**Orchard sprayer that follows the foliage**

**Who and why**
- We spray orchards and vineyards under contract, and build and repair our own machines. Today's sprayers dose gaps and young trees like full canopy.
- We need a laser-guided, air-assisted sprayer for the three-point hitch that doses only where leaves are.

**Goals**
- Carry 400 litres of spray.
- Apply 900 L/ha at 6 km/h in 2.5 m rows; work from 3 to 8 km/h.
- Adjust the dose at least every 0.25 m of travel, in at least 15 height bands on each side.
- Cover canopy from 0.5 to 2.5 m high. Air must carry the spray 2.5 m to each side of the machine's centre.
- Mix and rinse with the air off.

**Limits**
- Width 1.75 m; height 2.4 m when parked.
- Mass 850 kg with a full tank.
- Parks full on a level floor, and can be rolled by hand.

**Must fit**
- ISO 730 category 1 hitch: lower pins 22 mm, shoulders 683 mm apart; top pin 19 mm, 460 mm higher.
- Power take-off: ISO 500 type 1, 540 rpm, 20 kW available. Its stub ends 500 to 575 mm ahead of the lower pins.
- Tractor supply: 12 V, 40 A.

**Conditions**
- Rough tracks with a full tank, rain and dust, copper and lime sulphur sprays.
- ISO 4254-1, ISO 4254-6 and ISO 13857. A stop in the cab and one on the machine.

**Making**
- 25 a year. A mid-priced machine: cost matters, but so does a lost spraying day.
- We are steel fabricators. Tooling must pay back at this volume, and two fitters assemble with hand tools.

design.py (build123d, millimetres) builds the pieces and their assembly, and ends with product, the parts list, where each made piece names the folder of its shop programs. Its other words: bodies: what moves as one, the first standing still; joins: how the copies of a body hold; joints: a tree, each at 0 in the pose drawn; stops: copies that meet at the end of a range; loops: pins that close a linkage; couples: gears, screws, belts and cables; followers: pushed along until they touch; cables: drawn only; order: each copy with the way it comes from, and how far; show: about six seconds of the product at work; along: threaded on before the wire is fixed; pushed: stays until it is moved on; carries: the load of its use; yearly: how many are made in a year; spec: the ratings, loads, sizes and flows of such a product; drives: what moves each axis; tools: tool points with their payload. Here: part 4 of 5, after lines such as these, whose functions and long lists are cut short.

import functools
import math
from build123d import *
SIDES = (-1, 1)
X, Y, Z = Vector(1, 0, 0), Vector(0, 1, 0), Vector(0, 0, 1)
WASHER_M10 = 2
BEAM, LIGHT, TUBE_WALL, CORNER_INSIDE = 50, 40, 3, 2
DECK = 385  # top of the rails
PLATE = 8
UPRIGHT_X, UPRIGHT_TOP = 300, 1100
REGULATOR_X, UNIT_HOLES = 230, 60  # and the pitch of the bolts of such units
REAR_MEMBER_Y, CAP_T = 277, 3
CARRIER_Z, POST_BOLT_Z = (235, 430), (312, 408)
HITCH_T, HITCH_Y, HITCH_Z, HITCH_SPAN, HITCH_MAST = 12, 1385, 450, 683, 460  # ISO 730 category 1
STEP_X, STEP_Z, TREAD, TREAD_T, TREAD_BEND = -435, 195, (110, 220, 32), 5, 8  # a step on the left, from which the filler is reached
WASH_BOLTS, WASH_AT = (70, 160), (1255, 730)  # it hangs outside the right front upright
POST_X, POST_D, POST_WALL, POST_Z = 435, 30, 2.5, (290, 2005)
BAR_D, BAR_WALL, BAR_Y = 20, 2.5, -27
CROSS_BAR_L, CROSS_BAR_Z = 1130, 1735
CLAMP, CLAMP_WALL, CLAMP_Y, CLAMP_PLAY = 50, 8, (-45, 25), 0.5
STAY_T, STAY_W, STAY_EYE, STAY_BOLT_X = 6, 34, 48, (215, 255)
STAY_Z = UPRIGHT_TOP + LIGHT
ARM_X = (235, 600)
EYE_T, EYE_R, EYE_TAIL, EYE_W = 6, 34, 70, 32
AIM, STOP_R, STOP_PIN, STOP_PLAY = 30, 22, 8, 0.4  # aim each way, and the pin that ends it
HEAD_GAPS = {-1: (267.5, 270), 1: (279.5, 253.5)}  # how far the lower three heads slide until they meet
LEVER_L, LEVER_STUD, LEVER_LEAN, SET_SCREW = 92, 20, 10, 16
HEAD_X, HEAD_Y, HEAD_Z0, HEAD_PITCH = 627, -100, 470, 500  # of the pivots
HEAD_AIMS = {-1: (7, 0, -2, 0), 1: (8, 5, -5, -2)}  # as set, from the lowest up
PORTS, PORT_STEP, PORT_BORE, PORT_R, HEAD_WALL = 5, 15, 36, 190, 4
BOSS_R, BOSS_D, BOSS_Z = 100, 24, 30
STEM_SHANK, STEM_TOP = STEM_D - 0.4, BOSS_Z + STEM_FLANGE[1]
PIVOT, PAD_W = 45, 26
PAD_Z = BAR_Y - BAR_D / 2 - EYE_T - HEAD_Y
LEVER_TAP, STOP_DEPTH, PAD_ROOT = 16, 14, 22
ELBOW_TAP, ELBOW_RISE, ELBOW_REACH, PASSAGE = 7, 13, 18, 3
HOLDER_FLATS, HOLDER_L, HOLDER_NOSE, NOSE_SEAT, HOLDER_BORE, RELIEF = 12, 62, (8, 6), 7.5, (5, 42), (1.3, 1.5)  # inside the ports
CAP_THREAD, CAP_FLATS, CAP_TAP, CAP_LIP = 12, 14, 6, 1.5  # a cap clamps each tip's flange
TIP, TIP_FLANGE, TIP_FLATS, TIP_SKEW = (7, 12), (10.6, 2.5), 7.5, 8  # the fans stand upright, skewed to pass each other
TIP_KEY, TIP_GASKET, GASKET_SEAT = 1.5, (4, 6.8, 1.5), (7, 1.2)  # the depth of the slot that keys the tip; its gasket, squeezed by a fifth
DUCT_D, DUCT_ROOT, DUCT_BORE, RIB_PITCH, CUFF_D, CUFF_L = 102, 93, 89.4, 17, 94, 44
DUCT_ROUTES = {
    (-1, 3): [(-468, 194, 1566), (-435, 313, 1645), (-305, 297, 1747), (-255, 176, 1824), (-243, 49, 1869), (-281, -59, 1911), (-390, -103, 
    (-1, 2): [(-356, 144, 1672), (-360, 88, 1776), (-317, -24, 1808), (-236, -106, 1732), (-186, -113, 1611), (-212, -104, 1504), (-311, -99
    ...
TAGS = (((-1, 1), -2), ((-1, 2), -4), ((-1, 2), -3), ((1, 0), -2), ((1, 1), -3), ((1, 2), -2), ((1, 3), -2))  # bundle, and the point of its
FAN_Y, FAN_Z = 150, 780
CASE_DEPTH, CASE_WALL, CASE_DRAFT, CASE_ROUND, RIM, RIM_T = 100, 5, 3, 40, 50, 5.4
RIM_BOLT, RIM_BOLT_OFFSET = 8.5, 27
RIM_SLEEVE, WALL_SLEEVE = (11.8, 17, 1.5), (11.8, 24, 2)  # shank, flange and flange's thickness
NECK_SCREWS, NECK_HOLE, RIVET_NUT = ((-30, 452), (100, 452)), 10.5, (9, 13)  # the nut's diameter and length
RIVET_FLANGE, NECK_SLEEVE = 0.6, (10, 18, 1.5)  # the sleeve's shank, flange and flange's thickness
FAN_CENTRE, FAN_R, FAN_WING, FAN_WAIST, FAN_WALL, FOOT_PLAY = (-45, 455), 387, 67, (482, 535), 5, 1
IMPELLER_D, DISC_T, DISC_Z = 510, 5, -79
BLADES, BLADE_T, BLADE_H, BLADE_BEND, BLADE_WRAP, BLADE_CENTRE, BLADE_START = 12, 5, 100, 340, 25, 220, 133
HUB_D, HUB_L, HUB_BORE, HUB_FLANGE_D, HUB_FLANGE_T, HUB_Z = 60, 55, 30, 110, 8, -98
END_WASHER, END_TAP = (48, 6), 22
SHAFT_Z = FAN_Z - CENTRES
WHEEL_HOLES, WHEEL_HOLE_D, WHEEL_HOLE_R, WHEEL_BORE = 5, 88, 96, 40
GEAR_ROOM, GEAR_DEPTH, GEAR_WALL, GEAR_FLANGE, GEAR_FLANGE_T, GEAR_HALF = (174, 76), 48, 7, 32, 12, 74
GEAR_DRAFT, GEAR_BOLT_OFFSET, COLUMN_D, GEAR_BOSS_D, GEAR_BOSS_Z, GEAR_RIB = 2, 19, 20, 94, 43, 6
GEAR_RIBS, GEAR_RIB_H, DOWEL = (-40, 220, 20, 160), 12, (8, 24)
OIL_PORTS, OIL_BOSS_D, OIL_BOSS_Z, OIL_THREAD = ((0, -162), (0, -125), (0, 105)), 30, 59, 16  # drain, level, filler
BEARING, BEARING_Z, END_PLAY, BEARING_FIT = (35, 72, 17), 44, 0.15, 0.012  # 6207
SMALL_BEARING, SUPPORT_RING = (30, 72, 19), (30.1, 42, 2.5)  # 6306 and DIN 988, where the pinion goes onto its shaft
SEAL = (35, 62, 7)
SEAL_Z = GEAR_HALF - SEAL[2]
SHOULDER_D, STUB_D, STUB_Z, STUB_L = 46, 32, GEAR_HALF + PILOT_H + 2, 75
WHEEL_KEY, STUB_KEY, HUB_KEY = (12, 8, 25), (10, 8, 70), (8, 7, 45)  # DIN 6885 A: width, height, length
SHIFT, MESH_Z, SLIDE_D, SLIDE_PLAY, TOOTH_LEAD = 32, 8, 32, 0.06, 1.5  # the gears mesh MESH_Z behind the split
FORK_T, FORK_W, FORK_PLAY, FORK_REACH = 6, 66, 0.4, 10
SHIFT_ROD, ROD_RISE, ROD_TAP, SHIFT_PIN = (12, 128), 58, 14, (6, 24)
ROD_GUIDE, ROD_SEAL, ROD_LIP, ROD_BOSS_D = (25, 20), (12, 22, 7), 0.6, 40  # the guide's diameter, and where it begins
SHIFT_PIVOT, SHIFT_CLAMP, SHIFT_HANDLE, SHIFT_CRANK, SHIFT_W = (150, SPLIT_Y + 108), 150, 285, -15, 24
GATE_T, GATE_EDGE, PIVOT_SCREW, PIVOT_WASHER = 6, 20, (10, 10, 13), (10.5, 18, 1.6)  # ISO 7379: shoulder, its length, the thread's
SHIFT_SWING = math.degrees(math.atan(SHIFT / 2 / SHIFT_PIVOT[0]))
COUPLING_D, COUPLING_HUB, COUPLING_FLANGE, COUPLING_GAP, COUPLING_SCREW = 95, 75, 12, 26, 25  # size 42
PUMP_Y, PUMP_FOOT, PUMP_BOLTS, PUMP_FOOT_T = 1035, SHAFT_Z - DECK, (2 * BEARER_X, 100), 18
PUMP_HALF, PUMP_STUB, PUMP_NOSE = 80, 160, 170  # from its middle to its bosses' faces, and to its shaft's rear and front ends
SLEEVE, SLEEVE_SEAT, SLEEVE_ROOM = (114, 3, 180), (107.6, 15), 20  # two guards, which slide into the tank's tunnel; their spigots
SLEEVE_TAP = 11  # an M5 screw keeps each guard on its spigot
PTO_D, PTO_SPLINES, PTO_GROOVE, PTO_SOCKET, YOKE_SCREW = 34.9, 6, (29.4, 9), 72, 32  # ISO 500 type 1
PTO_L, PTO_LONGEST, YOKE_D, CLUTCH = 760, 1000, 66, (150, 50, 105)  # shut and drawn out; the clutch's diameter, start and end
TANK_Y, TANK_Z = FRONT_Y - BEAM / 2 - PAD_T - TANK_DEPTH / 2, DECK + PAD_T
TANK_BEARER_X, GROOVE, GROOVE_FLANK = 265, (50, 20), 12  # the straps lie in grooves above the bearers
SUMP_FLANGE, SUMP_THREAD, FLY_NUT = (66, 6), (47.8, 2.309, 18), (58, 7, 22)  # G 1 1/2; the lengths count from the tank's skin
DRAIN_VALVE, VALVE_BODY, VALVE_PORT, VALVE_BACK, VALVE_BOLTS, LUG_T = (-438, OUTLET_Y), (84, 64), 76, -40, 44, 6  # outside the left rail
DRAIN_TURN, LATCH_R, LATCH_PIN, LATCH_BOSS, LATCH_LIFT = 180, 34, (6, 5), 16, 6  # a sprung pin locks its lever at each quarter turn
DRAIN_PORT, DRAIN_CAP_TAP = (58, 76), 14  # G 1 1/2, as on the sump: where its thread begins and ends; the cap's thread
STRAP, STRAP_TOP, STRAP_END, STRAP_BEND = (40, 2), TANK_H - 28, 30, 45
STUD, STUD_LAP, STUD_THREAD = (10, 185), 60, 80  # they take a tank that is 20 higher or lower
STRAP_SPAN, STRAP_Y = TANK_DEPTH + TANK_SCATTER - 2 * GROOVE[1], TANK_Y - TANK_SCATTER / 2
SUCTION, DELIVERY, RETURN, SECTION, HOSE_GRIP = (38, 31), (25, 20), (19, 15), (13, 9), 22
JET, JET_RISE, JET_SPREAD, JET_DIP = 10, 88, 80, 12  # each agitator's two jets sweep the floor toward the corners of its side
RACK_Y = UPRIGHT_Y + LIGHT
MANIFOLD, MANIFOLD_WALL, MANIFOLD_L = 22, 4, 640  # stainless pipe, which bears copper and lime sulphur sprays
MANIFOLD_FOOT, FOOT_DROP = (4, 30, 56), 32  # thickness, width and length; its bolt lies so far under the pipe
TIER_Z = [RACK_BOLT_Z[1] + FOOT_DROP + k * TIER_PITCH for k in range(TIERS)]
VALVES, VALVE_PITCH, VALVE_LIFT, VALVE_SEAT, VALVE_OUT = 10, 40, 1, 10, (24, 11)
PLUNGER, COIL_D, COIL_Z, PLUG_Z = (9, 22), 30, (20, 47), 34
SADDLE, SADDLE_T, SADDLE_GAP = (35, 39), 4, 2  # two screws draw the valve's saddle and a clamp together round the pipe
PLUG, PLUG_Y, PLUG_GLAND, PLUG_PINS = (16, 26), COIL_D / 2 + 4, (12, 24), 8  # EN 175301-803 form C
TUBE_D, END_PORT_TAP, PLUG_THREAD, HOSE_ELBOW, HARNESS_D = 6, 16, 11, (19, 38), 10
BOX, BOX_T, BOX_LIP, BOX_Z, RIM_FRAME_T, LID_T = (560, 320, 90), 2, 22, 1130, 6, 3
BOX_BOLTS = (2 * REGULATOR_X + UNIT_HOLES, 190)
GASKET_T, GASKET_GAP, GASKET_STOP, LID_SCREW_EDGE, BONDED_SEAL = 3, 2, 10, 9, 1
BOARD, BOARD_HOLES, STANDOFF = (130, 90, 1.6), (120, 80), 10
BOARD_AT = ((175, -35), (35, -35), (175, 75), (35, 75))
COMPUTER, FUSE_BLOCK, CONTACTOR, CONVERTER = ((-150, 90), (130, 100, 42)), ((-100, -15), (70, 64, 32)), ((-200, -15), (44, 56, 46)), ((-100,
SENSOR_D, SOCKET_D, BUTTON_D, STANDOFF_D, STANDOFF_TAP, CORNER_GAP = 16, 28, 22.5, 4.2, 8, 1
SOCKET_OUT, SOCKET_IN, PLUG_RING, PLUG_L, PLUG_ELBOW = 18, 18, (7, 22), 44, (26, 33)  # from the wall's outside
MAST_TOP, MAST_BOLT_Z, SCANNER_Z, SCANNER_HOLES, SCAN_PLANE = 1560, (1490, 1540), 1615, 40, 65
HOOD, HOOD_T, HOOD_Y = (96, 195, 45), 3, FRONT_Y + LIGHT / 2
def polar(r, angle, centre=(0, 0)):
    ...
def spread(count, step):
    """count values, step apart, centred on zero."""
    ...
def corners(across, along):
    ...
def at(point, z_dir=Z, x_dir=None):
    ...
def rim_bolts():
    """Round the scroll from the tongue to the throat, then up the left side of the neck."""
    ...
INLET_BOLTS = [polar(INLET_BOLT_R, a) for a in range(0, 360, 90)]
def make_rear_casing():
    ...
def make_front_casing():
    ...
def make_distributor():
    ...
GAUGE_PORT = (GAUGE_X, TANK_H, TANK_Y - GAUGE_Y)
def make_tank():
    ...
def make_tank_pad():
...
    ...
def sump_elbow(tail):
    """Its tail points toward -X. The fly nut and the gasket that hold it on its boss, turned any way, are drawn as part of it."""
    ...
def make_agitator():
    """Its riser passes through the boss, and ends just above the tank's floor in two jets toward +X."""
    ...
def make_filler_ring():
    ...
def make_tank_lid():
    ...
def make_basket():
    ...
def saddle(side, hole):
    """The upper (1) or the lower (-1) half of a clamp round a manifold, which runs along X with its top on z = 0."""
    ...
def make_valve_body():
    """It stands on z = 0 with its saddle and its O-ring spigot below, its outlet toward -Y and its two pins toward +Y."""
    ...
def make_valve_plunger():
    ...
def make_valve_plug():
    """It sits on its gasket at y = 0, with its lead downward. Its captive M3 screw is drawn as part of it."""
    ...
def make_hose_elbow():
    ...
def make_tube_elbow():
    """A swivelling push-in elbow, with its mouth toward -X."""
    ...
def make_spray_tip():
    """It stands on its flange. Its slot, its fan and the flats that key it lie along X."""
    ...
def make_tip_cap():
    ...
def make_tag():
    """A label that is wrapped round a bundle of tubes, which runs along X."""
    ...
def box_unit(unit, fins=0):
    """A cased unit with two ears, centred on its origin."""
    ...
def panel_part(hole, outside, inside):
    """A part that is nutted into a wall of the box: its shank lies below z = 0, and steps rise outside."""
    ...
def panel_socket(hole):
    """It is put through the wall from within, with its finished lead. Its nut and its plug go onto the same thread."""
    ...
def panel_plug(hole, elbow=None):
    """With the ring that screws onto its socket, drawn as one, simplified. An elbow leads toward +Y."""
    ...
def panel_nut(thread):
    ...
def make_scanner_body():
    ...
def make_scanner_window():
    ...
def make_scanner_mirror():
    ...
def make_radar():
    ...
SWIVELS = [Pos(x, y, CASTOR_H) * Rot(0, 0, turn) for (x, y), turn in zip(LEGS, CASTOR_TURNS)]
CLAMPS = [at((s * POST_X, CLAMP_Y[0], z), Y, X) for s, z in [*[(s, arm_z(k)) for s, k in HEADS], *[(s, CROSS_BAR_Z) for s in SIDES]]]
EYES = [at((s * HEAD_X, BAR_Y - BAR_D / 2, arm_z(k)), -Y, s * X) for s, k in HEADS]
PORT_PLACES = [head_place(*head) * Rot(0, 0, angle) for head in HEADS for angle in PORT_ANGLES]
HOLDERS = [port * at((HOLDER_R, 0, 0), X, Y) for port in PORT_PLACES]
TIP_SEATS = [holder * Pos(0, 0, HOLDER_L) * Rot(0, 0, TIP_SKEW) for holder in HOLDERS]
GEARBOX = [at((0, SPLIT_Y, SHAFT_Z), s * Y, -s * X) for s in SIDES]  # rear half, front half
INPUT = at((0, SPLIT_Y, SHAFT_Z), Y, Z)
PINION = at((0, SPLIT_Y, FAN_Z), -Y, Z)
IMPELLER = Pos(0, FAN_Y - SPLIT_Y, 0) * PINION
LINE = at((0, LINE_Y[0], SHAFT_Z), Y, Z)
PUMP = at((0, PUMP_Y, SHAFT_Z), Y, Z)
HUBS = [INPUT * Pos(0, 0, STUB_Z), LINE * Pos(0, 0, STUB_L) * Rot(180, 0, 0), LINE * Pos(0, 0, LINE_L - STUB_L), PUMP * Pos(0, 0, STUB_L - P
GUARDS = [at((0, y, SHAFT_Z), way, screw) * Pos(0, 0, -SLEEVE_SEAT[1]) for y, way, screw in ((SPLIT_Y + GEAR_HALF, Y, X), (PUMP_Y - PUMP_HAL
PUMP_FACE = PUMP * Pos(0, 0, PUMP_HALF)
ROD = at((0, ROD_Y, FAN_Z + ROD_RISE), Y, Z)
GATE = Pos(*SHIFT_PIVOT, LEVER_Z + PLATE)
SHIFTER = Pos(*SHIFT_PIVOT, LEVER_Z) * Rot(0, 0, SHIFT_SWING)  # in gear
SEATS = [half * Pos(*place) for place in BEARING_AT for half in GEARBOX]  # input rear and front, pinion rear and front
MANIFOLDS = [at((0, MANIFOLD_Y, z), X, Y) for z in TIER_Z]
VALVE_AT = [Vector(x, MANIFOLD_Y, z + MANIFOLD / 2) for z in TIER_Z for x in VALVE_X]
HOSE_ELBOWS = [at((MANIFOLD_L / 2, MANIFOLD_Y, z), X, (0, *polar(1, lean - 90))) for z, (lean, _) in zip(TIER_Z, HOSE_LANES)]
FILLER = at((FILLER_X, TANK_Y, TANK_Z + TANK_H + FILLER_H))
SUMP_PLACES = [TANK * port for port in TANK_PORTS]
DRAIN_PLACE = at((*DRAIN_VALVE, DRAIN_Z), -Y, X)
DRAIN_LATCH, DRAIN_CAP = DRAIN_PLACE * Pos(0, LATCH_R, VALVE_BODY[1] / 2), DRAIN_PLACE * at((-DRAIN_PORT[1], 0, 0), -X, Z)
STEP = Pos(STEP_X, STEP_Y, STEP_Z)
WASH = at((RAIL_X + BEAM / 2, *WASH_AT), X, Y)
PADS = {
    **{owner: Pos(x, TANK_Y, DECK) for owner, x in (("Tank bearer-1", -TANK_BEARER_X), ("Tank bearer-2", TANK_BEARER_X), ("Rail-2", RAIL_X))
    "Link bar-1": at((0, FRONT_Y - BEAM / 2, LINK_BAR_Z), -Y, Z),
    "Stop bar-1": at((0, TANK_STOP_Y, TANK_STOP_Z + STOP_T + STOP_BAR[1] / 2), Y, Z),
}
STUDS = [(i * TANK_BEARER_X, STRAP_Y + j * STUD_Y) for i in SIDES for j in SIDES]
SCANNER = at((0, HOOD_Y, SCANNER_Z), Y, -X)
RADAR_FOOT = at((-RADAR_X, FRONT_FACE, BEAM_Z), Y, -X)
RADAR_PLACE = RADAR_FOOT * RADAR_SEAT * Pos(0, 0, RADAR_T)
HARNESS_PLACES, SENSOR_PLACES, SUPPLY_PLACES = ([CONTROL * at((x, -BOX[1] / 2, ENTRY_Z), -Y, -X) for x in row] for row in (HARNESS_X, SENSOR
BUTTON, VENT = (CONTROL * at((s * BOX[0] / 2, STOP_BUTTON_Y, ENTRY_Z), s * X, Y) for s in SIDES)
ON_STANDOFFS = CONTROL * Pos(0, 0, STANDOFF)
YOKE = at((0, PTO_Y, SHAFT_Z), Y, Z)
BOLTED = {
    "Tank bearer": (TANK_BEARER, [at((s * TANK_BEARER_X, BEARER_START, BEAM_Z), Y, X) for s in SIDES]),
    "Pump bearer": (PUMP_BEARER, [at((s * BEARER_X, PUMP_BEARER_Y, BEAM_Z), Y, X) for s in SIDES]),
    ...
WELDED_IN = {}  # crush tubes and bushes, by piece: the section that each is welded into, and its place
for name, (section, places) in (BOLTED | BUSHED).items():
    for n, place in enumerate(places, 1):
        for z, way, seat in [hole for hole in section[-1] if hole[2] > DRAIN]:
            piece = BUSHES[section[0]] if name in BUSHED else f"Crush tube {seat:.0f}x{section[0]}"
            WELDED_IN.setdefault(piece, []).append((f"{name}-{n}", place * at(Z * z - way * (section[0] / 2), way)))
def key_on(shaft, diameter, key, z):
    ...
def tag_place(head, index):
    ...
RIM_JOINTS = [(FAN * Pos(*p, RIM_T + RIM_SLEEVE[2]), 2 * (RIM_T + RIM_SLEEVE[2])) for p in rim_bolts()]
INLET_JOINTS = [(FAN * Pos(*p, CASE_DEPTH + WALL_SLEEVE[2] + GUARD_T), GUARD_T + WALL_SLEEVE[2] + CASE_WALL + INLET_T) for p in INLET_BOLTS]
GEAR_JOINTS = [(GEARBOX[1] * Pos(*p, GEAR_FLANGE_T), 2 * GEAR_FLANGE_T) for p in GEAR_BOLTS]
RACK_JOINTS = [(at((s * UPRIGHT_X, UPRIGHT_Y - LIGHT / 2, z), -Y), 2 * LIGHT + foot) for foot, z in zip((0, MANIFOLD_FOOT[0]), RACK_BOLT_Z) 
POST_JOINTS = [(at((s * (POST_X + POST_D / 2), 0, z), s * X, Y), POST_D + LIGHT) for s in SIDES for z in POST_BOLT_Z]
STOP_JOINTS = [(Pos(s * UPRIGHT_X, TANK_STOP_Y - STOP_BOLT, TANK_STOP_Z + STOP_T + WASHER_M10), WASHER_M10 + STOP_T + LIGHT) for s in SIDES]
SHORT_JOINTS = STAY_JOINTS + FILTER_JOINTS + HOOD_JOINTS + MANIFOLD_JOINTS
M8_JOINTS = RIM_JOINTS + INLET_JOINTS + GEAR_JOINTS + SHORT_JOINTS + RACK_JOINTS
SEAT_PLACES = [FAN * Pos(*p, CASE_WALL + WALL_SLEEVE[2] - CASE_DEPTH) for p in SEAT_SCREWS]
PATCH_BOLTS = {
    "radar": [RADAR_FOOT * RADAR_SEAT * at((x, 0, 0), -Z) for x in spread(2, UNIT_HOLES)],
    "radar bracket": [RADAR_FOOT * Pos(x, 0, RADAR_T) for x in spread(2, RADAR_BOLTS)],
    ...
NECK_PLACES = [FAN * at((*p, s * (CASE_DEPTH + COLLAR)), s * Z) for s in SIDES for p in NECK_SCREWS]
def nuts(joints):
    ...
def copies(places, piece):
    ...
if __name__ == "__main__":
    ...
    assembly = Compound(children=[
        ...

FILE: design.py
        PINION * make_pinion_shaft(),  # Pinion shaft-1
        PINION * Pos(0, 0, MESH_Z) * make_pinion(),  # Pinion-1
        key_on(PINION, SLIDE_D, STUB_KEY, 0) * key_shape(*STUB_KEY),  # Feather key-1
        key_on(INPUT, WHEEL_BORE, WHEEL_KEY, -MESH_Z) * key_shape(*WHEEL_KEY),  # Wheel key-1
        key_on(PINION, HUB_BORE, HUB_KEY, HUB_KEY_Z) * key_shape(*HUB_KEY),  # Hub key-1
        *copies([key_on(shaft, STUB_D, STUB_KEY, z) for shaft, z in ((INPUT, STUB_KEY_Z), *[(LINE, z) for z in LINE_KEYS], (PUMP, STUB_L / 2 - PUMP_STUB))], key_shape(*STUB_KEY)),  # Coupling key
        *copies([seat * Pos(0, 0, BEARING_Z) for seat in SEATS[:3]], make_bearing_ring(BEARING, SHOULDER_D + 1, False)),  # Bearing inner ring
        *copies([seat * Pos(0, 0, BEARING_Z) for seat in SEATS[:3]], make_bearing_ring(BEARING, SHOULDER_D + 1, True)),  # Bearing outer ring
        SEATS[3] * Pos(0, 0, -SLIDE_Z[0]) * ring(*SUPPORT_RING),  # Support ring-1
        SEATS[3] * Pos(0, 0, SHAFT_END - SMALL_BEARING[2]) * make_bearing_ring(SMALL_BEARING, SUPPORT_RING[1] + 2, False),  # Front bearing inner ring-1
        SEATS[3] * Pos(0, 0, SHAFT_END - SMALL_BEARING[2]) * make_bearing_ring(SMALL_BEARING, SUPPORT_RING[1] + 2, True),  # Front bearing outer ring-1
        *copies([SEATS[k] * Pos(0, 0, SEAL_Z) for k in (1, 2)], lip_seal(SEAL)),  # Shaft seal
        *copies([SEATS[k] * Pos(0, 0, SEAL_Z) for k in (0, 3)], end_cap(SEAL)),  # End cap
        GEARBOX[1] * Pos(*ROD_AT) * make_rod_guide(),  # Rod guide-1
        GEARBOX[1] * Pos(*ROD_AT, SEAL_Z) * lip_seal(ROD_SEAL, ROD_LIP),  # Rod seal-1
        GEARBOX[0] * Pos(*ROD_AT, SEAL_Z) * end_cap(ROD_SEAL),  # Small end cap-1
        ROD * make_shift_rod(),  # Shift rod-1
        at((0, ROD_Y - FORK_T, FAN_Z), Y, -X) * make_shift_fork(),  # Shift fork-1
        ROD * at((0, 0, -FORK_T), -Z) * cap_screw(6, 16),  # Cap screw M6x16-1
        ROD * at((-SHIFT_ROD[0] / 2, 0, ROD_PIN_Z), X) * dowel(*SHIFT_PIN),  # Shift pin-1
        SHIFTER * make_shift_lever(),  # Shift lever-1
        GATE * Pos(0, 0, -PIVOT_SCREW[1]) * ring(*PIVOT_WASHER),  # Pivot washer-1
        GATE * at((0, 0, -PIVOT_SCREW[1]), -Z) * make_pivot_screw(),  # Pivot screw-1
        *copies([GEARBOX[0] * Pos(*p, -DOWEL[1] / 2) for p in GEAR_DOWELS], dowel(*DOWEL)),  # Dowel
        *copies([place for place, _ in GEAR_JOINTS], cap_screw(8, 35)),  # Cap screw M8x35
        *copies([GEARBOX[1] * Pos(*p, GEAR_HALF + WASHER_M10) for p in GEAR_COLUMNS], cap_screw(10, 160)),  # Cap screw M10x160
        *copies([*[GEARBOX[1] * Pos(*p, GEAR_HALF) for p in GEAR_COLUMNS], *[place * Pos(0, 0, -WASHER_M10) for place, _ in STOP_JOINTS]], ring(10.5, 20, WASHER_M10)),  # Washer M10
        *copies([*[GEARBOX[h] * Pos(*OIL_PORTS[p], OIL_BOSS_Z) for h, p in ((0, 0), (0, 1), (0, 2), (1, 0), (1, 1))], *[place * at((0, 0, -MANIFOLD_L / 2), -Z) for place in MANIFOLDS]], screw_plug()),  # Screw plug
        GEARBOX[1] * Pos(*OIL_PORTS[2], OIL_BOSS_Z) * screw_plug(True),  # Breather-1
        FAN * make_front_casing(),  # Front casing-1
        FAN * make_rear_casing(),  # Rear casing-1
        FAN * make_distributor(),  # Distributor-1
        FAN * Pos(0, 0, CASE_DEPTH + WALL_SLEEVE[2]) * make_inlet_guard(),  # Inlet guard-1
        FAN * Pos(0, 0, CASE_DEPTH - CASE_WALL) * Rot(180, 0, 0) * make_inlet_ring(),  # Inlet ring-1
        IMPELLER * Pos(0, 0, HUB_Z) * make_impeller_hub(),  # Impeller hub-1
        IMPELLER * Pos(0, 0, DISC_Z) * make_impeller_disc(),  # Impeller disc-1
        *copies([IMPELLER * Pos(0, 0, DISC_Z + DISC_T) * place for place in BLADE_PLACES], make_impeller_blade()),  # Impeller blade
        IMPELLER * Pos(0, 0, DISC_Z + DISC_T + BLADE_H) * make_impeller_shroud(),  # Impeller shroud-1
        IMPELLER * Pos(0, 0, HUB_Z + HUB_L) * make_end_washer(),  # End washer-1
        IMPELLER * Pos(0, 0, HUB_Z + HUB_L + END_WASHER[1]) * hex_bolt(10, 25),  # Bolt M10x25, thread lock-1
        *copies([place for place, _ in RIM_JOINTS + INLET_JOINTS], button_screw(25)),  # Button screw M8x25
        *copies([*SEAT_PLACES, *[STEP * Pos(*p, TREAD_T) for p in STEP_HOLES]], button_screw(16)),  # Button screw M8x16, thread lock
        *copies([FAN * at((*p, s * RIM_T), s * Z) for s in SIDES for p in rim_bolts()], limiter(RIM_BOLT, RIM_SLEEVE, RIM_T)),  # Rim sleeve
        *copies([*[place * Pos(0, 0, -WALL_SLEEVE[2]) for place in SEAT_PLACES], *[FAN * Pos(*p, CASE_DEPTH) for p in INLET_BOLTS]], limiter(RIM_BOLT, WALL_SLEEVE, CASE_WALL)),  # Wall sleeve
        *copies([place * Pos(0, 0, -CASE_WALL - FOOT_PLAY) for place in NECK_PLACES], make_rivet_nut()),  # Rivet nut
        *copies(NECK_PLACES, limiter(6.4, NECK_SLEEVE, CASE_WALL + FOOT_PLAY - RIVET_FLANGE)),  # Neck sleeve
        *copies([place * Pos(0, 0, NECK_SLEEVE[2]) for place in NECK_PLACES], dome_screw(6, 16, 10.5, 3.3, 4)),  # Neck screw
        LINE * make_intermediate_shaft(),  # Intermediate shaft-1
        *copies(HUBS, make_coupling_hub()),  # Coupling hub
        *copies([hub * Pos(0, 0, STUB_L) for hub in HUBS[::2]], make_coupling_spider()),  # Coupling spider
        *copies(GUARDS, make_shaft_guard()),  # Shaft guard
        *copies([guard * at((SLEEVE[0] / 2, 0, SLEEVE_SEAT[1] / 2), X) for guard in GUARDS], cap_screw(5, 12)),  # Guard screw
        Pos(0, PUMP_Y, SHAFT_Z) * make_pump_case(),  # Pump case-1
        PUMP * make_pump_crank(),  # Pump crank-1
        YOKE * make_pto_shaft(),  # PTO shaft-1
        YOKE * make_pto_guard(),  # PTO guard-1
        PUMP_FACE * make_input_shield(),  # Input shield-1
        *copies(PADS.values(), make_tank_pad()),  # Tank pad
        TANK * make_tank(),  # Tank-1
        *copies([Pos(s * TANK_BEARER_X, STRAP_Y, TANK_Z) for s in SIDES], make_tank_strap()),  # Tank strap
        *copies([Pos(*p, TANK_Z + STRAP_END + STUD_LAP - STUD[1]) for p in STUDS], make_strap_stud()),  # Strap stud
        *copies(SUMP_PLACES, make_sump_boss()),  # Sump boss
        SUMP_PLACES[0] * sump_elbow(SUCTION),  # Tank outlet-1
        *copies(SUMP_PLACES[1:], make_agitator()),  # Agitator
        Pos((TANK * Pos(GAUGE_PORT)).position) * make_level_gauge(),  # Level gauge-1
        DRAIN_PLACE * make_drain_valve(),  # Drain valve-1
        DRAIN_PLACE * make_drain_handle(),  # Drain handle-1
        DRAIN_LATCH * make_drain_latch(),  # Drain latch-1
        DRAIN_CAP * make_drain_cap(),  # Drain cap-1
        FILLER * make_filler_ring(),  # Filler ring-1
        FILLER * make_basket(),  # Basket-1
        FILLER * make_tank_lid(),  # Tank lid-1
        Pos(FILTER_AT) * make_suction_filter(),  # Suction filter-1
        Pos(REGULATOR_AT) * make_regulator(),  # Regulator-1
        WASH * Pos(0, 0, LUG_T) * make_wash_tank(),  # Wash tank-1
        *copies(BOLTED["Rack upright"][1], make_rack_upright()),  # Rack upright
        *copies(MANIFOLDS, make_manifold()),  # Manifold
        *copies([at((s * UPRIGHT_X, RACK_Y + LIGHT / 2, z - FOOT_DROP), Y, -X) for z in TIER_Z for s in SIDES], make_manifold_foot()),  # Manifold foot
        *copies(HOSE_ELBOWS, make_hose_elbow()),  # Hose elbow
        *copies([Pos(p) for p in VALVE_AT], make_valve_body()),  # Solenoid valve
        *copies([Pos(p + Z * VALVE_SEAT) for p in VALVE_AT], make_valve_plunger()),  # Valve plunger
        *copies([Pos(p) for p in VALVE_AT], saddle(-1, 4)),  # Valve clamp
        *copies([Pos(p + Vector(*ear, SADDLE_T)) for p in VALVE_AT for ear in VALVE_SCREWS], cap_screw(4, 25)),  # Valve screw
        *copies([Pos(p + Vector(0, PLUG_Y, PLUG_Z)) for p in VALVE_AT], make_valve_plug()),  # Valve plug
        *copies(BOLTED["Post"][1], make_post()),  # Post
        *copies([Pos(s * POST_X, 0, POST_Z[1]) for s in SIDES], plug_cap(POST_D, POST_WALL, True, 2)),  # Post cap
        *copies([at((s * POST_X, 0, STAY_Z + STAY_T * (s < 0)), s * Z, s * X) for s in SIDES], make_post_stay()),  # Post stay
        at((-CROSS_BAR_L / 2, BAR_Y, CROSS_BAR_Z), X) * make_cross_bar(),  # Cross bar-1
        *copies([*[at((s * CROSS_BAR_L / 2, BAR_Y, CROSS_BAR_Z), s * X) for s in SIDES], *[at((s * ARM_X[0], BAR_Y, arm_z(k)), -s * X) for s, k in HEADS]], plug_cap(BAR_D, BAR_WALL, True)),  # Bar cap
        *copies(CLAMPS, make_cross_clamp()),  # Cross clamp
        *copies([*[clamp * at(point + way * (CLAMP / 2 - d / 2 - SET_SCREW), -way) for clamp in CLAMPS for (point, way), d in zip(CLAMP_SCREWS, (POST_D, BAR_D))], *[place * at((0, STUB_D / 2 + SET_SCREW, COUPLING_SCREW), Y) for place in HUBS], YOKE * at((0, PTO_GROOVE[0] / 2 + SET_SCREW, YOKE_SCREW), Y)], make_set_screw()),  # Set screw
        *copies([at((s * ARM_X[0], BAR_Y, arm_z(k)), s * X) for s, k in HEADS], make_head_arm()),  # Head arm
        *copies(EYES, make_arm_eye()),  # Arm eye
        *copies([head_place(*head) for head in HEADS], make_head()),  # Head
        *copies([head_place(*head) * Pos(PIVOT + STOP_R, 0, -PAD_Z - EYE_T) for head in HEADS], dowel(STOP_PIN, STOP_DEPTH + EYE_T)),  # Stop pin
        *copies([*[at((s * HEAD_X, BAR_Y - BAR_D / 2, arm_z(k)), Y, Z) * Rot(0, 0, -s * LEVER_LEAN) for s, k in HEADS], SHIFTER * Pos(*polar(SHIFT_CLAMP, SHIFT_CRANK), PLATE + GATE_T)], make_clamp_lever()),  # Clamp lever
        *copies([port * Pos(BOSS_R, 0, 0) for port in PORT_PLACES], make_feed_stem()),  # Feed stem
        *copies(HOLDERS, make_tip_holder()),  # Tip holder
        *copies([seat * Pos(0, 0, -GASKET_SEAT[1]) for seat in TIP_SEATS], ring(*TIP_GASKET)),  # Tip gasket
        *copies(TIP_SEATS, make_spray_tip()),  # Spray tip
        *copies(TIP_SEATS, make_tip_cap()),  # Tip cap
        *copies([port * Pos(BOSS_R, 0, STEM_TOP) for port in PORT_PLACES], make_tube_elbow()),  # Tube elbow
        make_duct(-1, 0),  # Duct left 1-1
        make_duct(-1, 1),  # Duct left 2-1
        make_duct(-1, 2),  # Duct left 3-1
        make_duct(-1, 3),  # Duct left 4-1
        make_duct(1, 0),  # Duct right 1-1
        make_duct(1, 1),  # Duct right 2-1
        make_duct(1, 2),  # Duct right 3-1
        make_duct(1, 3),  # Duct right 4-1
        *copies([cuff_place(*head) for head in HEADS], make_duct_cuff()),  # Duct cuff
        *copies([place * Pos(0, 0, CUFF_L / 2 - 3) for place in [*[cuff_place(*head) for head in HEADS], *[outlet_place(list(DUCT_ROUTES).index(head)) for head in HEADS]]], make_band_clamp()),  # Band clamp
        *copies([tag_place(*tag) for tag in TAGS], make_tag()),  # Tag
        CONTROL * make_control_box(),  # Control box-1
        *copies([CONTROL * at((x, 0, 0), X, Y) for x in (-BOX[0] / 2, OPENING[0] / 2)], make_box_end()),  # Box end
        CONTROL * Pos(0, 0, WALL_H) * make_box_rim(),  # Box rim-1

        *copies([CONTROL * Pos(*p, BOX_T) for p in corners(*BOX_BOLTS)], ring(8.7, 14, BONDED_SEAL)),  # Bonded seal
        CONTROL * Pos(0, 0, BOX[2]) * make_lid_gasket(),  # Lid gasket-1
        CONTROL * Pos(0, 0, BOX[2] + GASKET_GAP) * make_box_lid(),  # Box lid-1
        *copies([CONTROL * Pos(*p, BOX[2]) for p in LID_SCREWS], ring(5.3, GASKET_STOP, GASKET_GAP)),  # Lid spacer
        *copies([CONTROL * Pos(*p, BOX[2] + GASKET_GAP + LID_T) for p in LID_SCREWS], cap_screw(5, 12)),  # Lid screw
        *copies([CONTROL * Pos(*p) for p in STANDOFFS], make_standoff()),  # Standoff
        *copies([*[ON_STANDOFFS * Pos(*p, BOARD[2]) for p in STANDOFFS], *[SCANNER * at((*p, 0), -Z) for p in corners(SCANNER_HOLES, SCANNER_HOLES)]], cap_screw(3, 8)),  # Cap screw M3x8
        *copies([ON_STANDOFFS * Pos(*p) for p in BOARD_AT], make_driver_board()),  # Driver board
        ON_STANDOFFS * Pos(*COMPUTER[0]) * box_unit(COMPUTER, 13),  # Computer-1
        ON_STANDOFFS * Pos(*FUSE_BLOCK[0]) * box_unit(FUSE_BLOCK),  # Fuse block-1
        ON_STANDOFFS * Pos(*CONTACTOR[0]) * box_unit(CONTACTOR),  # Contactor-1
        ON_STANDOFFS * Pos(*CONVERTER[0]) * box_unit(CONVERTER, 7),  # Converter-1
        *copies(HARNESS_PLACES, panel_socket(SOCKET_D)),  # Harness socket
        *copies(HARNESS_PLACES, panel_plug(SOCKET_D, PLUG_ELBOW)),  # Harness plug
        *copies(SENSOR_PLACES, panel_socket(SENSOR_D)),  # Sensor socket
        *copies(SENSOR_PLACES, panel_nut(SENSOR_D)),  # Sensor nut
        *copies(SENSOR_PLACES, panel_plug(SENSOR_D)),  # Sensor plug
        SUPPLY_PLACES[0] * panel_part(SOCKET_D, [(40, 4), (32, 26)], SOCKET_IN),  # Battery socket-1
        SUPPLY_PLACES[1] * panel_part(SOCKET_D, [(38, 4), (28, 22)], SOCKET_IN),  # Cab socket-1
        *copies([*nuts([(place, BOX_T) for place in SUPPLY_PLACES]), *HARNESS_PLACES], panel_nut(SOCKET_D)),  # Socket nut
        BUTTON * panel_part(BUTTON_D - 0.5, [(30, 8), (20, 18), (40, 32)], 36),  # Stop button-1
        VENT * panel_part(BUTTON_D - 0.5, [(28, 4), (24, 10)], 10),  # Vent plug-1
        *copies(nuts([(BUTTON, BOX_T), (VENT, BOX_T)]), panel_nut(BUTTON_D - 0.5)),  # Button nut
        SCANNER * make_scanner_hood(),  # Scanner hood-1
        SCANNER * Pos(0, 0, HOOD_T) * make_scanner_body(),  # Laser scanner-1
        SCANNER * Pos(0, 0, HOOD_T) * make_scanner_window(),  # Scanner window-1
        SCANNER * Pos(0, 0, HOOD_T) * make_scanner_mirror(),  # Scanner mirror-1
        RADAR_FOOT * make_radar_bracket(),  # Radar bracket-1
        RADAR_PLACE * make_radar(),  # Speed radar-1
        *copies([place for places in PATCH_BOLTS.values() for place in places], hex_bolt(8, 16)),  # Bolt M8x16, nylon patch
        *copies([place for place, _ in SHORT_JOINTS], hex_bolt(8, 60)),  # Bolt M8x60
        *copies([place for place, _ in RACK_JOINTS], hex_bolt(8, 100)),  # Bolt M8x100
        *copies([at((x, PUMP_Y + y, DECK - BEAM), -Z) for x, y in corners(*PUMP_BOLTS)], hex_bolt(10, 70)),  # Bolt M10x70, thread lock
        *copies([place for place, _ in POST_JOINTS], hex_bolt(10, 90)),  # Bolt M10x90
        *copies([place for place, _ in STOP_JOINTS], hex_bolt(10, 65)),  # Bolt M10x65
        *copies(nuts(M8_JOINTS), lock_nut(8)),  # Lock nut M8
        *copies([*nuts(POST_JOINTS), *[at((*p, DECK - BEAM), -Z) for p in STUDS], *nuts(STOP_JOINTS)], lock_nut(10)),  # Lock nut M10
    ])


# ---------------------------------------------------------------- the product

RED, BRIGHT_RED, DARK = "#7c1a22 paint", "#c4232b paint", "#2b2a2c paint"
SHELL_RED, YELLOW, DUCT_GREY, BLACK, AMBER = "#94202a plastic", "#e8cd5a plastic", "#45484f plastic", "black plastic", "#e2b04a plastic"
S235, ALU_SHEET, GEAR_STEEL = "mild steel S235", "aluminium 5052-H32", "case-hardening steel 16MnCr5"
STAINLESS = {"material": "stainless steel 304", "finish": "stainless steel"}


def made(material, finish, *names):
    return {name: {"folder": name.lower().replace(" ", "_"), "material": material, "finish": finish} for name in names}


def bought(what, material, finish, grams, *threads):
    return {"bought": what, "material": material, "finish": finish, "grams": grams, **({"threads": list(threads)} if threads else {})}


def thread(male, d, pitch, start, end):
    return {"male": male, "d": d, "pitch": pitch, "from": start, "to": end}


def stud(d, pitch, length):
    return thread(True, d, pitch, (0, 0, 0), (0, 0, -length))


def named(piece, *numbers):
    """Copies of a piece: numbers and ranges of numbers, from 1."""
    return [f"{piece}-{n}" for item in numbers for n in ([item] if isinstance(item, int) else item)]


def run(first, count):
    return range(first, first + count)


def label(side, level):
    return f"{'left' if side < 0 else 'right'} {level + 1}"


def duct(head):
    return f"Duct {label(*head)}-1"


PUMP_NAME = "three-diaphragm pump 114 L/min 20 bar 540 rpm, with nylon-coated liquid side, damper and through shaft"
PTO_NAME = f"guarded cardan shaft series 4, {PTO_L} to {PTO_LONGEST} long, 1 3/8 in six splines, 540 rpm 460 N m, with overrunning and friction clutch set to 400 N m"
VALVE_NAME = "solenoid valve 12 V 0.7 A 7 bar, normally shut, with saddle for 22 mm pipe and two M4 screws, O-ring spigot 10, 6 mm push-in outlet, FKM seals"
SCANNER_NAME = "laser scanner 12 V 8 W, 270 degrees 30 m 40 Hz, with brushless motor and encoder"
CASTOR_NAME = "swivel castor 125 x 50, 500 kg, with brake and top plate"
BEARING_NAME, SMALL_BEARING_NAME = "ball bearing 6207 35x72x17", "ball bearing 6306 30x72x19"
DRAIN_NAME = "three-way T-port valve 32 with sprung locking pin, two tails for 38 mm hose and a G 1 1/2 port, FKM seals"
DUCT_NAME = "flexible polyurethane duct hose 90 with cuffs, cut to length"
LID_NAME = "tank lid 260 with breather and weld-on ring"
FLY_THREAD = thread(False, *SUMP_THREAD[:2], (0, 0, -FLY_NUT[1]), (0, 0, -SUMP_THREAD[2]))
DRAIN_THREAD = thread(True, *SUMP_THREAD[:2], *[(-x, 0, 0) for x in DRAIN_PORT])
N_RIM, N_VALVES, N_STANDOFFS = len(RIM_JOINTS), len(VALVE_AT), len(STANDOFFS)

pieces = {
    **made("structural steel S355", RED, "Rail", "Rear beam", "Cross member", "Front member", "Link bar", "Front bar", "Leg", "Tank bearer", "Pump bearer", "Front upright", "Hitch plate", "Top lug"),
    **made("structural steel S355", DARK, "Inlet guard"),
    **made(S235, RED, "Castor plate", "Blower upright", "Blower bar", "Blower plate", "Mast", "Post", "Post stay", "Cross bar", "Radar bracket"),
    **made(S235, RED, "Stop arm", "Stop bar", "Shift gate", "Valve lug", "Step hanger", "Step arm", "Wash plate"),
    **made(S235, RED, *WELDED_IN),
    **made(S235, BRIGHT_RED, "Post carrier"),
    **made(S235, "#a9abad paint", "Rack upright"),
    **made(S235, DARK, "Head arm", "Arm eye", "Tank strap", "Strap stud"),
    **made(S235, "zinc steel", "Cross clamp", "End washer", "Shift lever"),
    **made(S235, "steel", "Wheel spacer"),
    **made(GEAR_STEEL, "steel", "Gear wheel", "Pinion", "Pinion shaft"),
    **made("phosphor bronze", "bronze", "Shift fork", "Rod guide"),
    **made("alloy steel 42CrMo4", "steel", "Input shaft"),
    **made("steel C45", "zinc steel", "Intermediate shaft"),
    **made("aluminium A356", "#b9bab6 paint", "Head"),
    **made("aluminium A356", "#b9bab6 aluminium", "Gearbox half"),
    **made(ALU_SHEET, "light grey paint", "Inlet ring", "Impeller disc", "Impeller blade", "Impeller shroud"),
    **made(ALU_SHEET, "aluminium", "Step tread"),
    **made(ALU_SHEET, "light grey paint", "Control box", "Box end", "Box rim", "Box lid", "Scanner hood"),
    **made("aluminium 6061-T6", "light grey paint", "Impeller hub"),
    **made("stainless steel 316", "stainless steel", "Manifold", "Manifold foot"),
    **made("stainless steel 303", "stainless steel", "Feed stem", "Tip holder", "Shift rod"),
    **made("HDPE", SHELL_RED, "Front casing", "Rear casing", "Distributor"),
    **made("HDPE", YELLOW, "Tank"),
    **made("HDPE", BLACK, "Shaft guard"),
    **made("foam", "black rubber", "Lid gasket"),
    **made("rubber EPDM", "black rubber", "Tank pad"),
    **made("FR4", "green", "Driver board"),
    "Tube cap 50": bought("tube cap 50 x 50 for 5 mm walls", "LDPE", BLACK, 10),
    "Upright cap": bought("tube cap 50 x 50 for 3 mm walls", "LDPE", BLACK, 10),
    "Tube cap 40": bought("tube cap 40 x 40", "LDPE", BLACK, 7),
    "Post cap": bought("tube cap 30", "LDPE", BLACK, 4),
    "Bar cap": bought("tube cap 20", "LDPE", BLACK, 2),
    # The top link, its pin and the linch pins come with the tractor.
    "Lower link pin": bought("lower link pin category 1, M20", "steel C45", "zinc steel", 350, thread(True, 20, 2.5, (0, 0, -8), (0, 0, -HITCH_T - 26))),
    "Castor top": bought(CASTOR_NAME, S235, "zinc steel", 950),
    "Castor fork": bought(CASTOR_NAME, S235, "zinc steel", 950),
    "Castor wheel": bought(CASTOR_NAME, "PA6", BLACK, 500),
    "Wheel key": bought("parallel key DIN 6885 A 12x8x25", "steel C45", "steel", 17),
    "Hub key": bought("parallel key DIN 6885 A 8x7x45", "steel C45", "steel", 19),
    **{name: bought("parallel key DIN 6885 A 10x8x70", "steel C45", "steel", 42) for name in ("Coupling key", "Feather key")},
    "Bearing inner ring": bought(BEARING_NAME, "bearing steel 100Cr6", "steel", 100),
    "Bearing outer ring": bought(BEARING_NAME, "bearing steel 100Cr6", "steel", 190),
    "Front bearing inner ring": bought(SMALL_BEARING_NAME, "bearing steel 100Cr6", "steel", 120),
    "Front bearing outer ring": bought(SMALL_BEARING_NAME, "bearing steel 100Cr6", "steel", 230),
    "Support ring": bought("support washer DIN 988 S 30x42x2.5", "spring steel", "steel", 13),
    "Rod seal": bought("rod seal 12x22x7", "rubber NBR", "black rubber", 3),
    "Small end cap": bought("sealing end cap 22x7", "rubber NBR", "black rubber", 4),
    "Pivot screw": bought("shoulder screw ISO 7379 10x10 M8, with a nylon patch", "stainless steel 304", "stainless steel", 20, thread(True, 8, 1.25, (0, 0, -PIVOT_SCREW[1]), (0, 0, -sum(PIVOT_SCREW[1:])))),
    "Pivot washer": bought("washer ISO 7092 10.5x18x1.6", "stainless steel 304", "stainless steel", 2),
    "Shaft seal": bought("radial shaft seal 35x62x7", "rubber NBR", "black rubber", 20),
    "End cap": bought("sealing end cap 62x7", "rubber NBR", "black rubber", 22),
    "Screw plug": bought("screw plug M16x1.5 with bonded seal", "stainless steel 304", "stainless steel", 35, stud(OIL_THREAD, 1.5, PLUG_THREAD)),
    "Breather": bought("breather plug M16x1.5", "brass C360", "brass", 45, stud(OIL_THREAD, 1.5, PLUG_THREAD)),
    "Coupling hub": bought("long hub for jaw coupling size 42, 95 across, bore 32 with keyway", "ductile iron", "blackened steel", 2400, thread(False, 8, 1.25, (0, COUPLING_HUB / 2, COUPLING_SCREW), (0, STUB_D / 2, COUPLING_SCREW))),
    "Coupling spider": bought("spider for jaw coupling size 42, 98 Shore A, 450 N m, 900 N m peak", "TPU", "red plastic", 80),
    "Pump case": bought(
        PUMP_NAME, "aluminium A380", "#26282b paint", 12500,
        *[thread(False, 10, 1.5, (*p, -PUMP_FOOT), (*p, PUMP_FOOT_T - PUMP_FOOT)) for p in corners(*PUMP_BOLTS)],
        *[thread(False, 8, 1.25, (x, PUMP_HALF, z), (x, PUMP_HALF - 16, z)) for z, x in SHIELD_BOLTS],
        thread(False, 5, PITCH[5], PUMP_SPIGOT_HOLE, PUMP_SPIGOT_HOLE + Z * SLEEVE_TAP),
    ),
    "Pump crank": bought(PUMP_NAME, "alloy steel 42CrMo4", "steel", 2800),
    "PTO shaft": bought(PTO_NAME, "steel C45", "blackened steel", 12000, thread(False, 8, 1.25, (0, YOKE_D / 2, YOKE_SCREW), (0, PTO_D / 2, YOKE_SCREW))),
    "PTO guard": bought(PTO_NAME, "HDPE", "#e3b71c plastic", 1100),
    "Input shield": bought("implement input guard cone 230 x 195, ISO 4254-1", "HDPE", BLACK, 450),
    "Rivet nut": bought("blind rivet nut M6 for plastics", "stainless steel 304", "stainless steel", 4, thread(False, 6, 1, (0, 0, RIVET_FLANGE), (0, 0, -RIVET_NUT[1]))),
    "Neck sleeve": bought("flanged compression limiter for M6, 10 x 5.4", "stainless steel 304", "stainless steel", 5),
    "Rim sleeve": bought("flanged compression limiter for M8, 12 x 5.4", "stainless steel 304", "stainless steel", 4),
    "Wall sleeve": bought("wide-flanged compression limiter for M8, 12 x 5", "stainless steel 304", "stainless steel", 8),
    "Sump boss": bought("round spin-weld boss G 1 1/2", "HDPE", BLACK, 30, thread(True, *SUMP_THREAD[:2], (0, 0, -SUMP_FLANGE[1]), (0, 0, -SUMP_THREAD[2]))),
    "Tank outlet": bought("elbow for 38 mm hose, with fly nut G 1 1/2 and FKM gasket", "PP-GF30", BLACK, 80, FLY_THREAD),
    "Drain valve": bought(DRAIN_NAME, "PP-GF30", BLACK, 550, DRAIN_THREAD, *[thread(False, 8, 1.25, (x, 0, VALVE_BACK), (x, 0, VALVE_BACK + 13)) for x in spread(2, VALVE_BOLTS)]),
    "Drain handle": bought(DRAIN_NAME, "PP-GF30", BLACK, 180),
    "Drain latch": bought(DRAIN_NAME, "stainless steel 304", "#d9a51c plastic", 25),
    "Drain cap": bought("screw cap G 1 1/2 with FKM gasket and chain", "PP-GF30", BLACK, 60, thread(False, *SUMP_THREAD[:2], (0, 0, -DRAIN_CAP_TAP), (0, 0, 0))),
    "Level gauge": bought("spin-weld float level gauge 900 with dial", "HDPE", BLACK, 350),
    "Wash tank": bought("clean-water tank 15 L with vented cap, tap and four M8 inserts", "HDPE", "white plastic", 1800, *[thread(False, 8, 1.25, (*p, 0), (*p, 14)) for p in corners(*WASH_BOLTS)]),
    "Agitator": bought(f"twin-jet agitator 2 x {JET} mm for 19 mm hose, with fly nut G 1 1/2 and FKM gasket", "PP-GF30", BLACK, 120, FLY_THREAD),
    "Filler ring": bought(LID_NAME, "HDPE", BLACK, 350),
    "Tank lid": bought(LID_NAME, "HDPE", BLACK, 550),
    "Basket": bought("basket strainer 235 x 180, 20 mesh", "PP", BLACK, 300),
    "Suction filter": bought("suction filter 150 L/min, 50 mesh, with screw bowl that shuts the inlet when opened", "PP-GF30", "#1f2023 plastic", 1100),
    "Regulator": bought("control unit 150 L/min with regulator 1 to 5 bar, relief valve 6 bar, 100 mesh filter and gauge", "PP-GF30", BLACK, 2800),
    "Hose elbow": bought("swivel hose elbow M16x1.5 for 13 mm hose", "stainless steel 316", "stainless steel", 75, stud(OIL_THREAD, 1.5, PLUG_THREAD)),
    "Solenoid valve": bought(VALVE_NAME, "stainless steel 304", "#2a2a2d plastic", 150, thread(False, 3, 0.5, (0, PLUG_Y, PLUG_Z), (0, PLUG_Y - 7, PLUG_Z))),
    "Valve plunger": bought(VALVE_NAME, "stainless steel 430", "stainless steel", 10),
    "Valve clamp": bought("saddle clamp for 22 mm pipe, with two stainless M4 inserts", "PP-GF30", BLACK, 16, *[thread(False, 4, PITCH[4], (*p, -(MANIFOLD + SADDLE_GAP) / 2), (*p, -MANIFOLD - SADDLE_T)) for p in VALVE_SCREWS]),
    "Valve plug": bought("valve plug EN 175301-803 form C, IP65, with gasket and captive screw", "PA6", BLACK, 12, thread(True, 3, 0.5, (0, 0, 0), (0, -5, 0))),
    "Clamp lever": bought("adjustable clamping lever M10x20", "zinc", DARK, 170, stud(10, 1.5, LEVER_STUD)),
    "Spray tip": bought("flanged flat fan tip 80 degrees with keying flats, 0.76 L/min at 2.8 bar", "stainless steel 303", "stainless steel", 4),
    "Tip gasket": bought("flat seat gasket 4x6.8x1.5", "rubber FKM", "black rubber", 0.1),
    "Tip cap": bought("tip retaining nut M12x1", "stainless steel 303", "stainless steel", 6, thread(False, CAP_THREAD, 1, (0, 0, -CAP_TAP), (0, 0, TIP_FLANGE[1]))),
    "Tube elbow": bought("swivel push-in elbow M10x1 for 6 mm tube", "stainless steel 316", "stainless steel", 17, stud(10, 1, ELBOW_TAP)),
    **{f"Duct {label(*head)}": {**bought(DUCT_NAME, "TPU", DUCT_GREY, round(800 * metres)), "tube": DUCT_D} for head, metres in zip(HEADS, (2.2, 1.9, 1.1, 1.2, 2.2, 2.0, 1.3, 1.3))},
    "Duct cuff": bought(DUCT_NAME, "TPU", DUCT_GREY, 35),
    "Band clamp": bought("heavy hose clamp 92-97", "stainless steel 304", "#b7b08c zinc steel", 110),
    "Tag": {**bought("wrap-round label", "PVC", "white plastic", 3), "flexible": True},
    "Computer": bought("embedded computer 12 V 15 W with Ethernet, RS-485, pulse input and watchdog relay 2 A", "aluminium 6063-T6", DARK, 700),
    "Fuse block": bought("fuse block 12 V, 40 A main fuse, four 10 A and one 5 A fuses, with return bar", "PBT-GF30 V0", BLACK, 160),
    "Contactor": bought("contactor 12 V 2 W coil with diode, 50 A", "PBT-GF30 V0", BLACK, 140),
    "Converter": bought("DC-DC converter 9-18 V to 12 V 50 W", "aluminium 6063-T6", "aluminium", 180),
    "Harness socket": bought("keyed panel socket, 20 poles, IP67, M28x1.5, with lead and Micro-Fit plug", "PA6", BLACK, 40, thread(True, SOCKET_D, 1.5, (0, 0, -BOX_T), (0, 0, SOCKET_OUT))),
    "Harness plug": bought("keyed elbow plug, 20 poles, IP67, with screw ring", "PA6", BLACK, 45, thread(False, SOCKET_D, 1.5, (0, 0, PLUG_RING[0]), (0, 0, SOCKET_OUT))),
    "Sensor socket": bought("keyed panel socket, 8 poles, IP67, M16x0.75, with lead", "PA6", BLACK, 15, thread(True, SENSOR_D, 0.75, (0, 0, -BOX_T), (0, 0, SOCKET_OUT))),
    "Sensor plug": bought("keyed plug, 8 poles, IP67, with screw ring", "PA6", BLACK, 20, thread(False, SENSOR_D, 0.75, (0, 0, PLUG_RING[0]), (0, 0, SOCKET_OUT))),
    "Sensor nut": bought("panel nut M16x0.75", "PA6", BLACK, 2, thread(False, SENSOR_D, 0.75, (0, 0, 0), (0, 0, 5))),
    "Battery socket": bought("keyed panel socket, 2 poles 12 V 50 A, M28x1.5", "PA6", BLACK, 70, stud(SOCKET_D, 1.5, 10)),
    "Cab socket": bought("keyed panel socket, 12 poles, for touch screen, switch box and stop loop, M28x1.5", "PA6", BLACK, 50, stud(SOCKET_D, 1.5, 10)),
    "Socket nut": bought("panel nut M28x1.5", "PA6", BLACK, 5, thread(False, SOCKET_D, 1.5, (0, 0, 0), (0, 0, 5))),
    "Stop button": bought("emergency stop button 22 mm, 1 break contact 12 V 6 A", "PA6", "red plastic", 60, stud(22, 1.5, 10)),
    "Vent plug": bought("membrane vent plug M22x1.5 with O-ring", "PA6", BLACK, 10, stud(22, 1.5, 10)),
    "Button nut": bought("panel nut M22x1.5", "PA6", BLACK, 4, thread(False, 22, 1.5, (0, 0, 0), (0, 0, 5))),
    "Laser scanner": bought(SCANNER_NAME, "aluminium A380", DARK, 170, *[thread(False, 3, 0.5, (*p, 0), (*p, 7)) for p in corners(SCANNER_HOLES, SCANNER_HOLES)]),
    "Scanner window": bought(SCANNER_NAME, "PC", "clear", 20),
    "Scanner mirror": bought(SCANNER_NAME, "aluminium 6061-T6", "chrome", 20),
    "Speed radar": bought("Doppler ground speed radar 12 V 4 W", "PC", BLACK, 500, *[thread(False, 8, 1.25, (x, 0, 0), (x, 0, 14)) for x in spread(2, UNIT_HOLES)]),
    **{f"Bolt {size}": {"bought": f"ISO4017 {size.split(',')[0]}"} for size in ("M10x16, thread lock", "M8x16, nylon patch", "M8x60", "M8x100", "M10x25, thread lock", "M10x65", "M10x70, thread lock", "M10x90")},
    **{f"Cap screw {size}": {"bought": f"ISO4762 {size}"} for size in ("M3x8", "M6x16", "M8x35", "M10x160")},  # M3, M6 and M10 with a nylon patch
    **{f"Button screw {size}": {"bought": f"ISO7380 {size.split(',')[0]}", **STAINLESS} for size in ("M8x25", "M8x16, thread lock")},
    **{f"Lock nut {size}": {"bought": f"ISO7040 {size}"} for size in ("M8", "M10", "M20")},
    "Washer M10": {"bought": "ISO7089 M10"},
    "Valve screw": {"bought": "ISO4762 M4x25", **STAINLESS},  # with a nylon patch
    "Lid screw": {"bought": "ISO4762 M5x12"},  # with a nylon patch
    "Guard screw": {"bought": "ISO4762 M5x12", **STAINLESS},  # with a nylon patch
    "Neck screw": {"bought": "ISO7380 M6x16", **STAINLESS},  # with a nylon patch
    "Set screw": {"bought": f"ISO4026 M8x{SET_SCREW}"},  # with a nylon patch
    "Dowel": {"bought": "ISO2338 8x24"},
    "Shift pin": {"bought": f"ISO2338 {SHIFT_PIN[0]}x{SHIFT_PIN[1]}"},
    "Stop pin": {"bought": f"ISO2338 {STOP_PIN}x{STOP_DEPTH + EYE_T}"},
    "Lid spacer": bought("spacer ring 5.3x10x2", "stainless steel 304", "stainless steel", 1),
    "Bonded seal": bought("bonded sealing washer M8, 8.7x14x1", "stainless steel 304", "stainless steel", 1),
    "Standoff": bought("blind self-clinching standoff M3x10", "stainless steel 303", "stainless steel", 0.7, thread(False, 3, 0.5, (0, 0, STANDOFF), (0, 0, STANDOFF - STANDOFF_TAP))),
}
pieces["Feed stem"]["threads"] = [thread(False, 10, 1, (0, 0, STEM_TOP), (0, 0, STEM_TOP - ELBOW_TAP - 2))]
pieces["Tip holder"]["threads"] = [thread(True, CAP_THREAD, 1, (0, 0, HOLDER_HEX), (0, 0, HOLDER_L + TIP_KEY))]

IMPELLER_WELDED = ["Impeller hub-1", "Impeller disc-1", *named("Impeller blade", run(1, BLADES)), "Impeller shroud-1"]
# The cardan shaft's clutch slips while the impeller runs up, and lets it run on when the PTO stops; the shaft bends and slides.
bodies = {
    "frame": ["Rail-1"],
    "input": ["PTO shaft-1", "Pump crank-1", *named("Coupling hub", run(1, 4)), *named("Coupling spider", 1, 2), "Intermediate shaft-1", "Input shaft-1", "Gear wheel-1", "Wheel spacer-1", "Wheel key-1", *named("Coupling key", run(1, 4)), *named("Bearing inner ring", 1, 2), *named("Set screw", run(21, 5))],
    "impeller": ["Pinion shaft-1", "Hub key-1", *IMPELLER_WELDED, "End washer-1", "Bolt M10x25, thread lock-1", "Bearing inner ring-3", "Front bearing inner ring-1", "Support ring-1", "Feather key-1"],
    "pinion": ["Pinion-1"],
    "selector": ["Shift rod-1", "Shift fork-1", "Shift pin-1", "Cap screw M6x16-1"],
    "shift lever": ["Shift lever-1", "Clamp lever-9"],
    "drain plug": ["Drain handle-1"],
    "drain latch": ["Drain latch-1"],
    "mirror": ["Scanner mirror-1"],
    "lid": ["Tank lid-1"],
}
joints = [
    {"name": "pto", "type": "hinge", "on": "frame", "moves": "input", "at": PUMP.position, "axis": Y},
    {"name": "impeller", "type": "hinge", "on": "frame", "moves": "impeller", "at": PINION.position, "axis": Y},
    {"name": "fan neutral", "type": "hinge", "on": "frame", "moves": "shift lever", "at": GATE.position - Z * (PLATE / 2), "axis": -Z, "range": [0, 2 * SHIFT_SWING], "holds_by": ["Clamp lever-9", "Shift gate-1"]},
    {"name": "selector", "type": "slide", "on": "frame", "moves": "selector", "at": (GEARBOX[1] * Pos(*ROD_AT, GEAR_BOSS_Z)).position, "axis": Y, "range": [0, SHIFT]},
    {"name": "pinion", "type": "slide", "on": "impeller", "moves": "pinion", "at": PINION.position, "axis": Y, "range": [0, SHIFT]},
    {"name": "drain", "type": "hinge", "on": "frame", "moves": "drain plug", "at": DRAIN_PLACE.position, "axis": Y, "range": [0, DRAIN_TURN], "after": {"drain latch": LATCH_LIFT}, "holds_by": ["Drain latch-1", "Drain valve-1"]},
    {"name": "drain latch", "type": "slide", "on": "drain plug", "moves": "drain latch", "at": (DRAIN_LATCH * Pos(0, 0, 18)).position, "axis": -Y, "range": [0, LATCH_LIFT], "holds_by": ["Drain latch-1", "Drain handle-1"]},
    {"name": "scan", "type": "hinge", "on": "frame", "moves": "mirror", "at": SCANNER.position + Y * 38, "axis": Y},
    {"name": "lid", "type": "screw", "on": "frame", "moves": "lid", "at": FILLER.position, "axis": Z, "pitch": 8, "range": [0, 720], "comes_out": True},
]
drives = [{"joint": "scan", "by": ["Laser scanner-1", "Scanner mirror-1"], "rated": 0.005, "peak": 0.015, "speed": 14400}]
stops = [{"joint": "fan neutral", "at": end, "between": ["Clamp lever-9", "Shift gate-1"]} for end in (0, 2 * SHIFT_SWING)]
stops += [{"joint": "drain", "at": end, "between": ["Drain handle-1", "Drain valve-1"]} for end in (0, DRAIN_TURN)]
stops += [{"joint": "drain latch", "at": end, "between": ["Drain latch-1", "Drain handle-1"]} for end in (0, LATCH_LIFT)]

for n, swivel in enumerate(SWIVELS, 1):
    bodies[f"fork {n}"], bodies[f"wheel {n}"] = [f"Castor fork-{n}"], [f"Castor wheel-{n}"]
    joints.append({"name": f"swivel {n}", "type": "hinge", "on": "frame", "moves": f"fork {n}", "at": swivel.position, "axis": Z})
    joints.append({"name": f"wheel {n}", "type": "hinge", "on": f"fork {n}", "moves": f"wheel {n}", "at": (swivel * Pos(AXLE)).position, "axis": swivel.x_axis.direction})

for n, (side, level) in enumerate(HEADS, 1):
    name, ports, post, gaps = label(side, level), run(PORTS * n - 4, PORTS), (side + 3) // 2, HEAD_GAPS[side]
    clamp, bar_clamp, head = f"Cross clamp-{n}", f"Cross clamp-{8 + post}", f"Head-{n}"
    bodies[f"arm {name}"] = [clamp, *named("Set screw", 2 * n - 1, 2 * n), f"Head arm-{n}", f"Arm eye-{n}", f"Bar cap-{n + 2}"]
    bodies[f"head {name}"] = [head, f"Stop pin-{n}", f"Clamp lever-{n}", f"Duct cuff-{n}", f"Band clamp-{n}", *[copy for piece in ("Feed stem", "Tip holder", "Tip gasket", "Spray tip", "Tip cap", "Tube elbow") for copy in named(piece, ports)]]
    low, high = arm_z(level) - CLAMP / 2, arm_z(level) + CLAMP / 2
    ends = [
        [(CARRIER_Z[1] + CAP_T - low, [clamp, f"Tube cap 40-{post}"]), (gaps[0], [head, f"Head-{n + 1}"])],
        [(-gaps[0], [head, f"Head-{n - 1}"]), (STAY_Z - high - 1, [f"Set screw-{2 * n}", f"Post stay-{post}"])],
        [(-gaps[1], [head, f"Head-{n - 1}"]), (CROSS_BAR_Z - CLAMP / 2 - high - 1, [f"Set screw-{2 * n}", bar_clamp])],
        [(CROSS_BAR_Z + CLAMP / 2 + 1 - low, [clamp, f"Set screw-{16 + 2 * post}"]), (POST_Z[1] - high, [clamp, f"Post cap-{post}"])],
    ][level]
    aims = [s * AIM - HEAD_AIMS[side][level] for s in SIDES]
    joints.append({"name": f"height {name}", "type": "slide", "on": "frame", "moves": f"arm {name}", "at": (side * POST_X, 0, arm_z(level)), "axis": Z, "range": [end for end, _ in ends], "holds_by": [f"Set screw-{2 * n - 1}", f"Post-{post}"]})
    joints.append({"name": f"aim {name}", "type": "hinge", "on": f"arm {name}", "moves": f"head {name}", "at": EYES[n - 1].position, "axis": -side * Y, "range": aims, "holds_by": [f"Clamp lever-{n}", f"Arm eye-{n}"]})
    stops += [{"joint": f"height {name}", "at": end, "between": pair} for end, pair in ends]
    stops += [{"joint": f"aim {name}", "at": end, "between": [f"Stop pin-{n}", f"Arm eye-{n}"]} for end in aims]

for n, place in enumerate(VALVE_AT, 1):
    bodies[f"plunger {n}"] = [f"Valve plunger-{n}"]
    joints.append({"name": f"valve {n}", "type": "slide", "on": "frame", "moves": f"plunger {n}", "at": place + Z * (VALVE_SEAT + PLUNGER[1] / 2), "axis": Z, "range": [0, VALVE_LIFT]})
    drives.append({"joint": f"valve {n}", "by": [f"Solenoid valve-{n}", f"Valve plunger-{n}"], "rated": 8, "peak": 12, "speed": 125})


def joined(how, first, *others):
    return [[first, other, how] for other in others]


joins = [
    # MIG fillet welds of the frame
    *joined("weld", "Rear beam-1", *named("Rail", 1, 2), *named("Post carrier", 1, 2)),
    *[join for n in (1, 2) for join in joined("weld", f"Rail-{n}", "Cross member-1", *named("Leg", n, n + 2), f"Front upright-{n}")],
    *[join for n in (1, 2) for join in joined("weld", f"Front upright-{n}", *named("Front bar", 1, 2))],
    *[join for n in (1, 2) for join in joined("weld", f"Blower upright-{n}", "Cross member-1", "Blower bar-1", "Blower plate-1", f"Stop arm-{n}")],
    *[join for n in (1, 2) for join in joined("weld", f"Hitch plate-{n}", f"Rail-{n}", f"Front upright-{n}", f"Leg-{n + 2}")],
    *[[f"Leg-{n}", f"Castor plate-{n}", "weld"] for n in run(1, 4)],
    *joined("weld", "Cross member-1", *named("Tank bearer", 1, 2), "Blower plate-1"),
    *joined("weld", "Front member-1", *named("Tank bearer", 1, 2), *named("Pump bearer", 1, 2), *named("Hitch plate", 1, 2)),
    *joined("weld", "Link bar-1", *named("Hitch plate", 1, 2), *named("Top lug", 1, 2)),
    *joined("weld", "Step hanger-1", "Rail-1", "Step arm-1"),
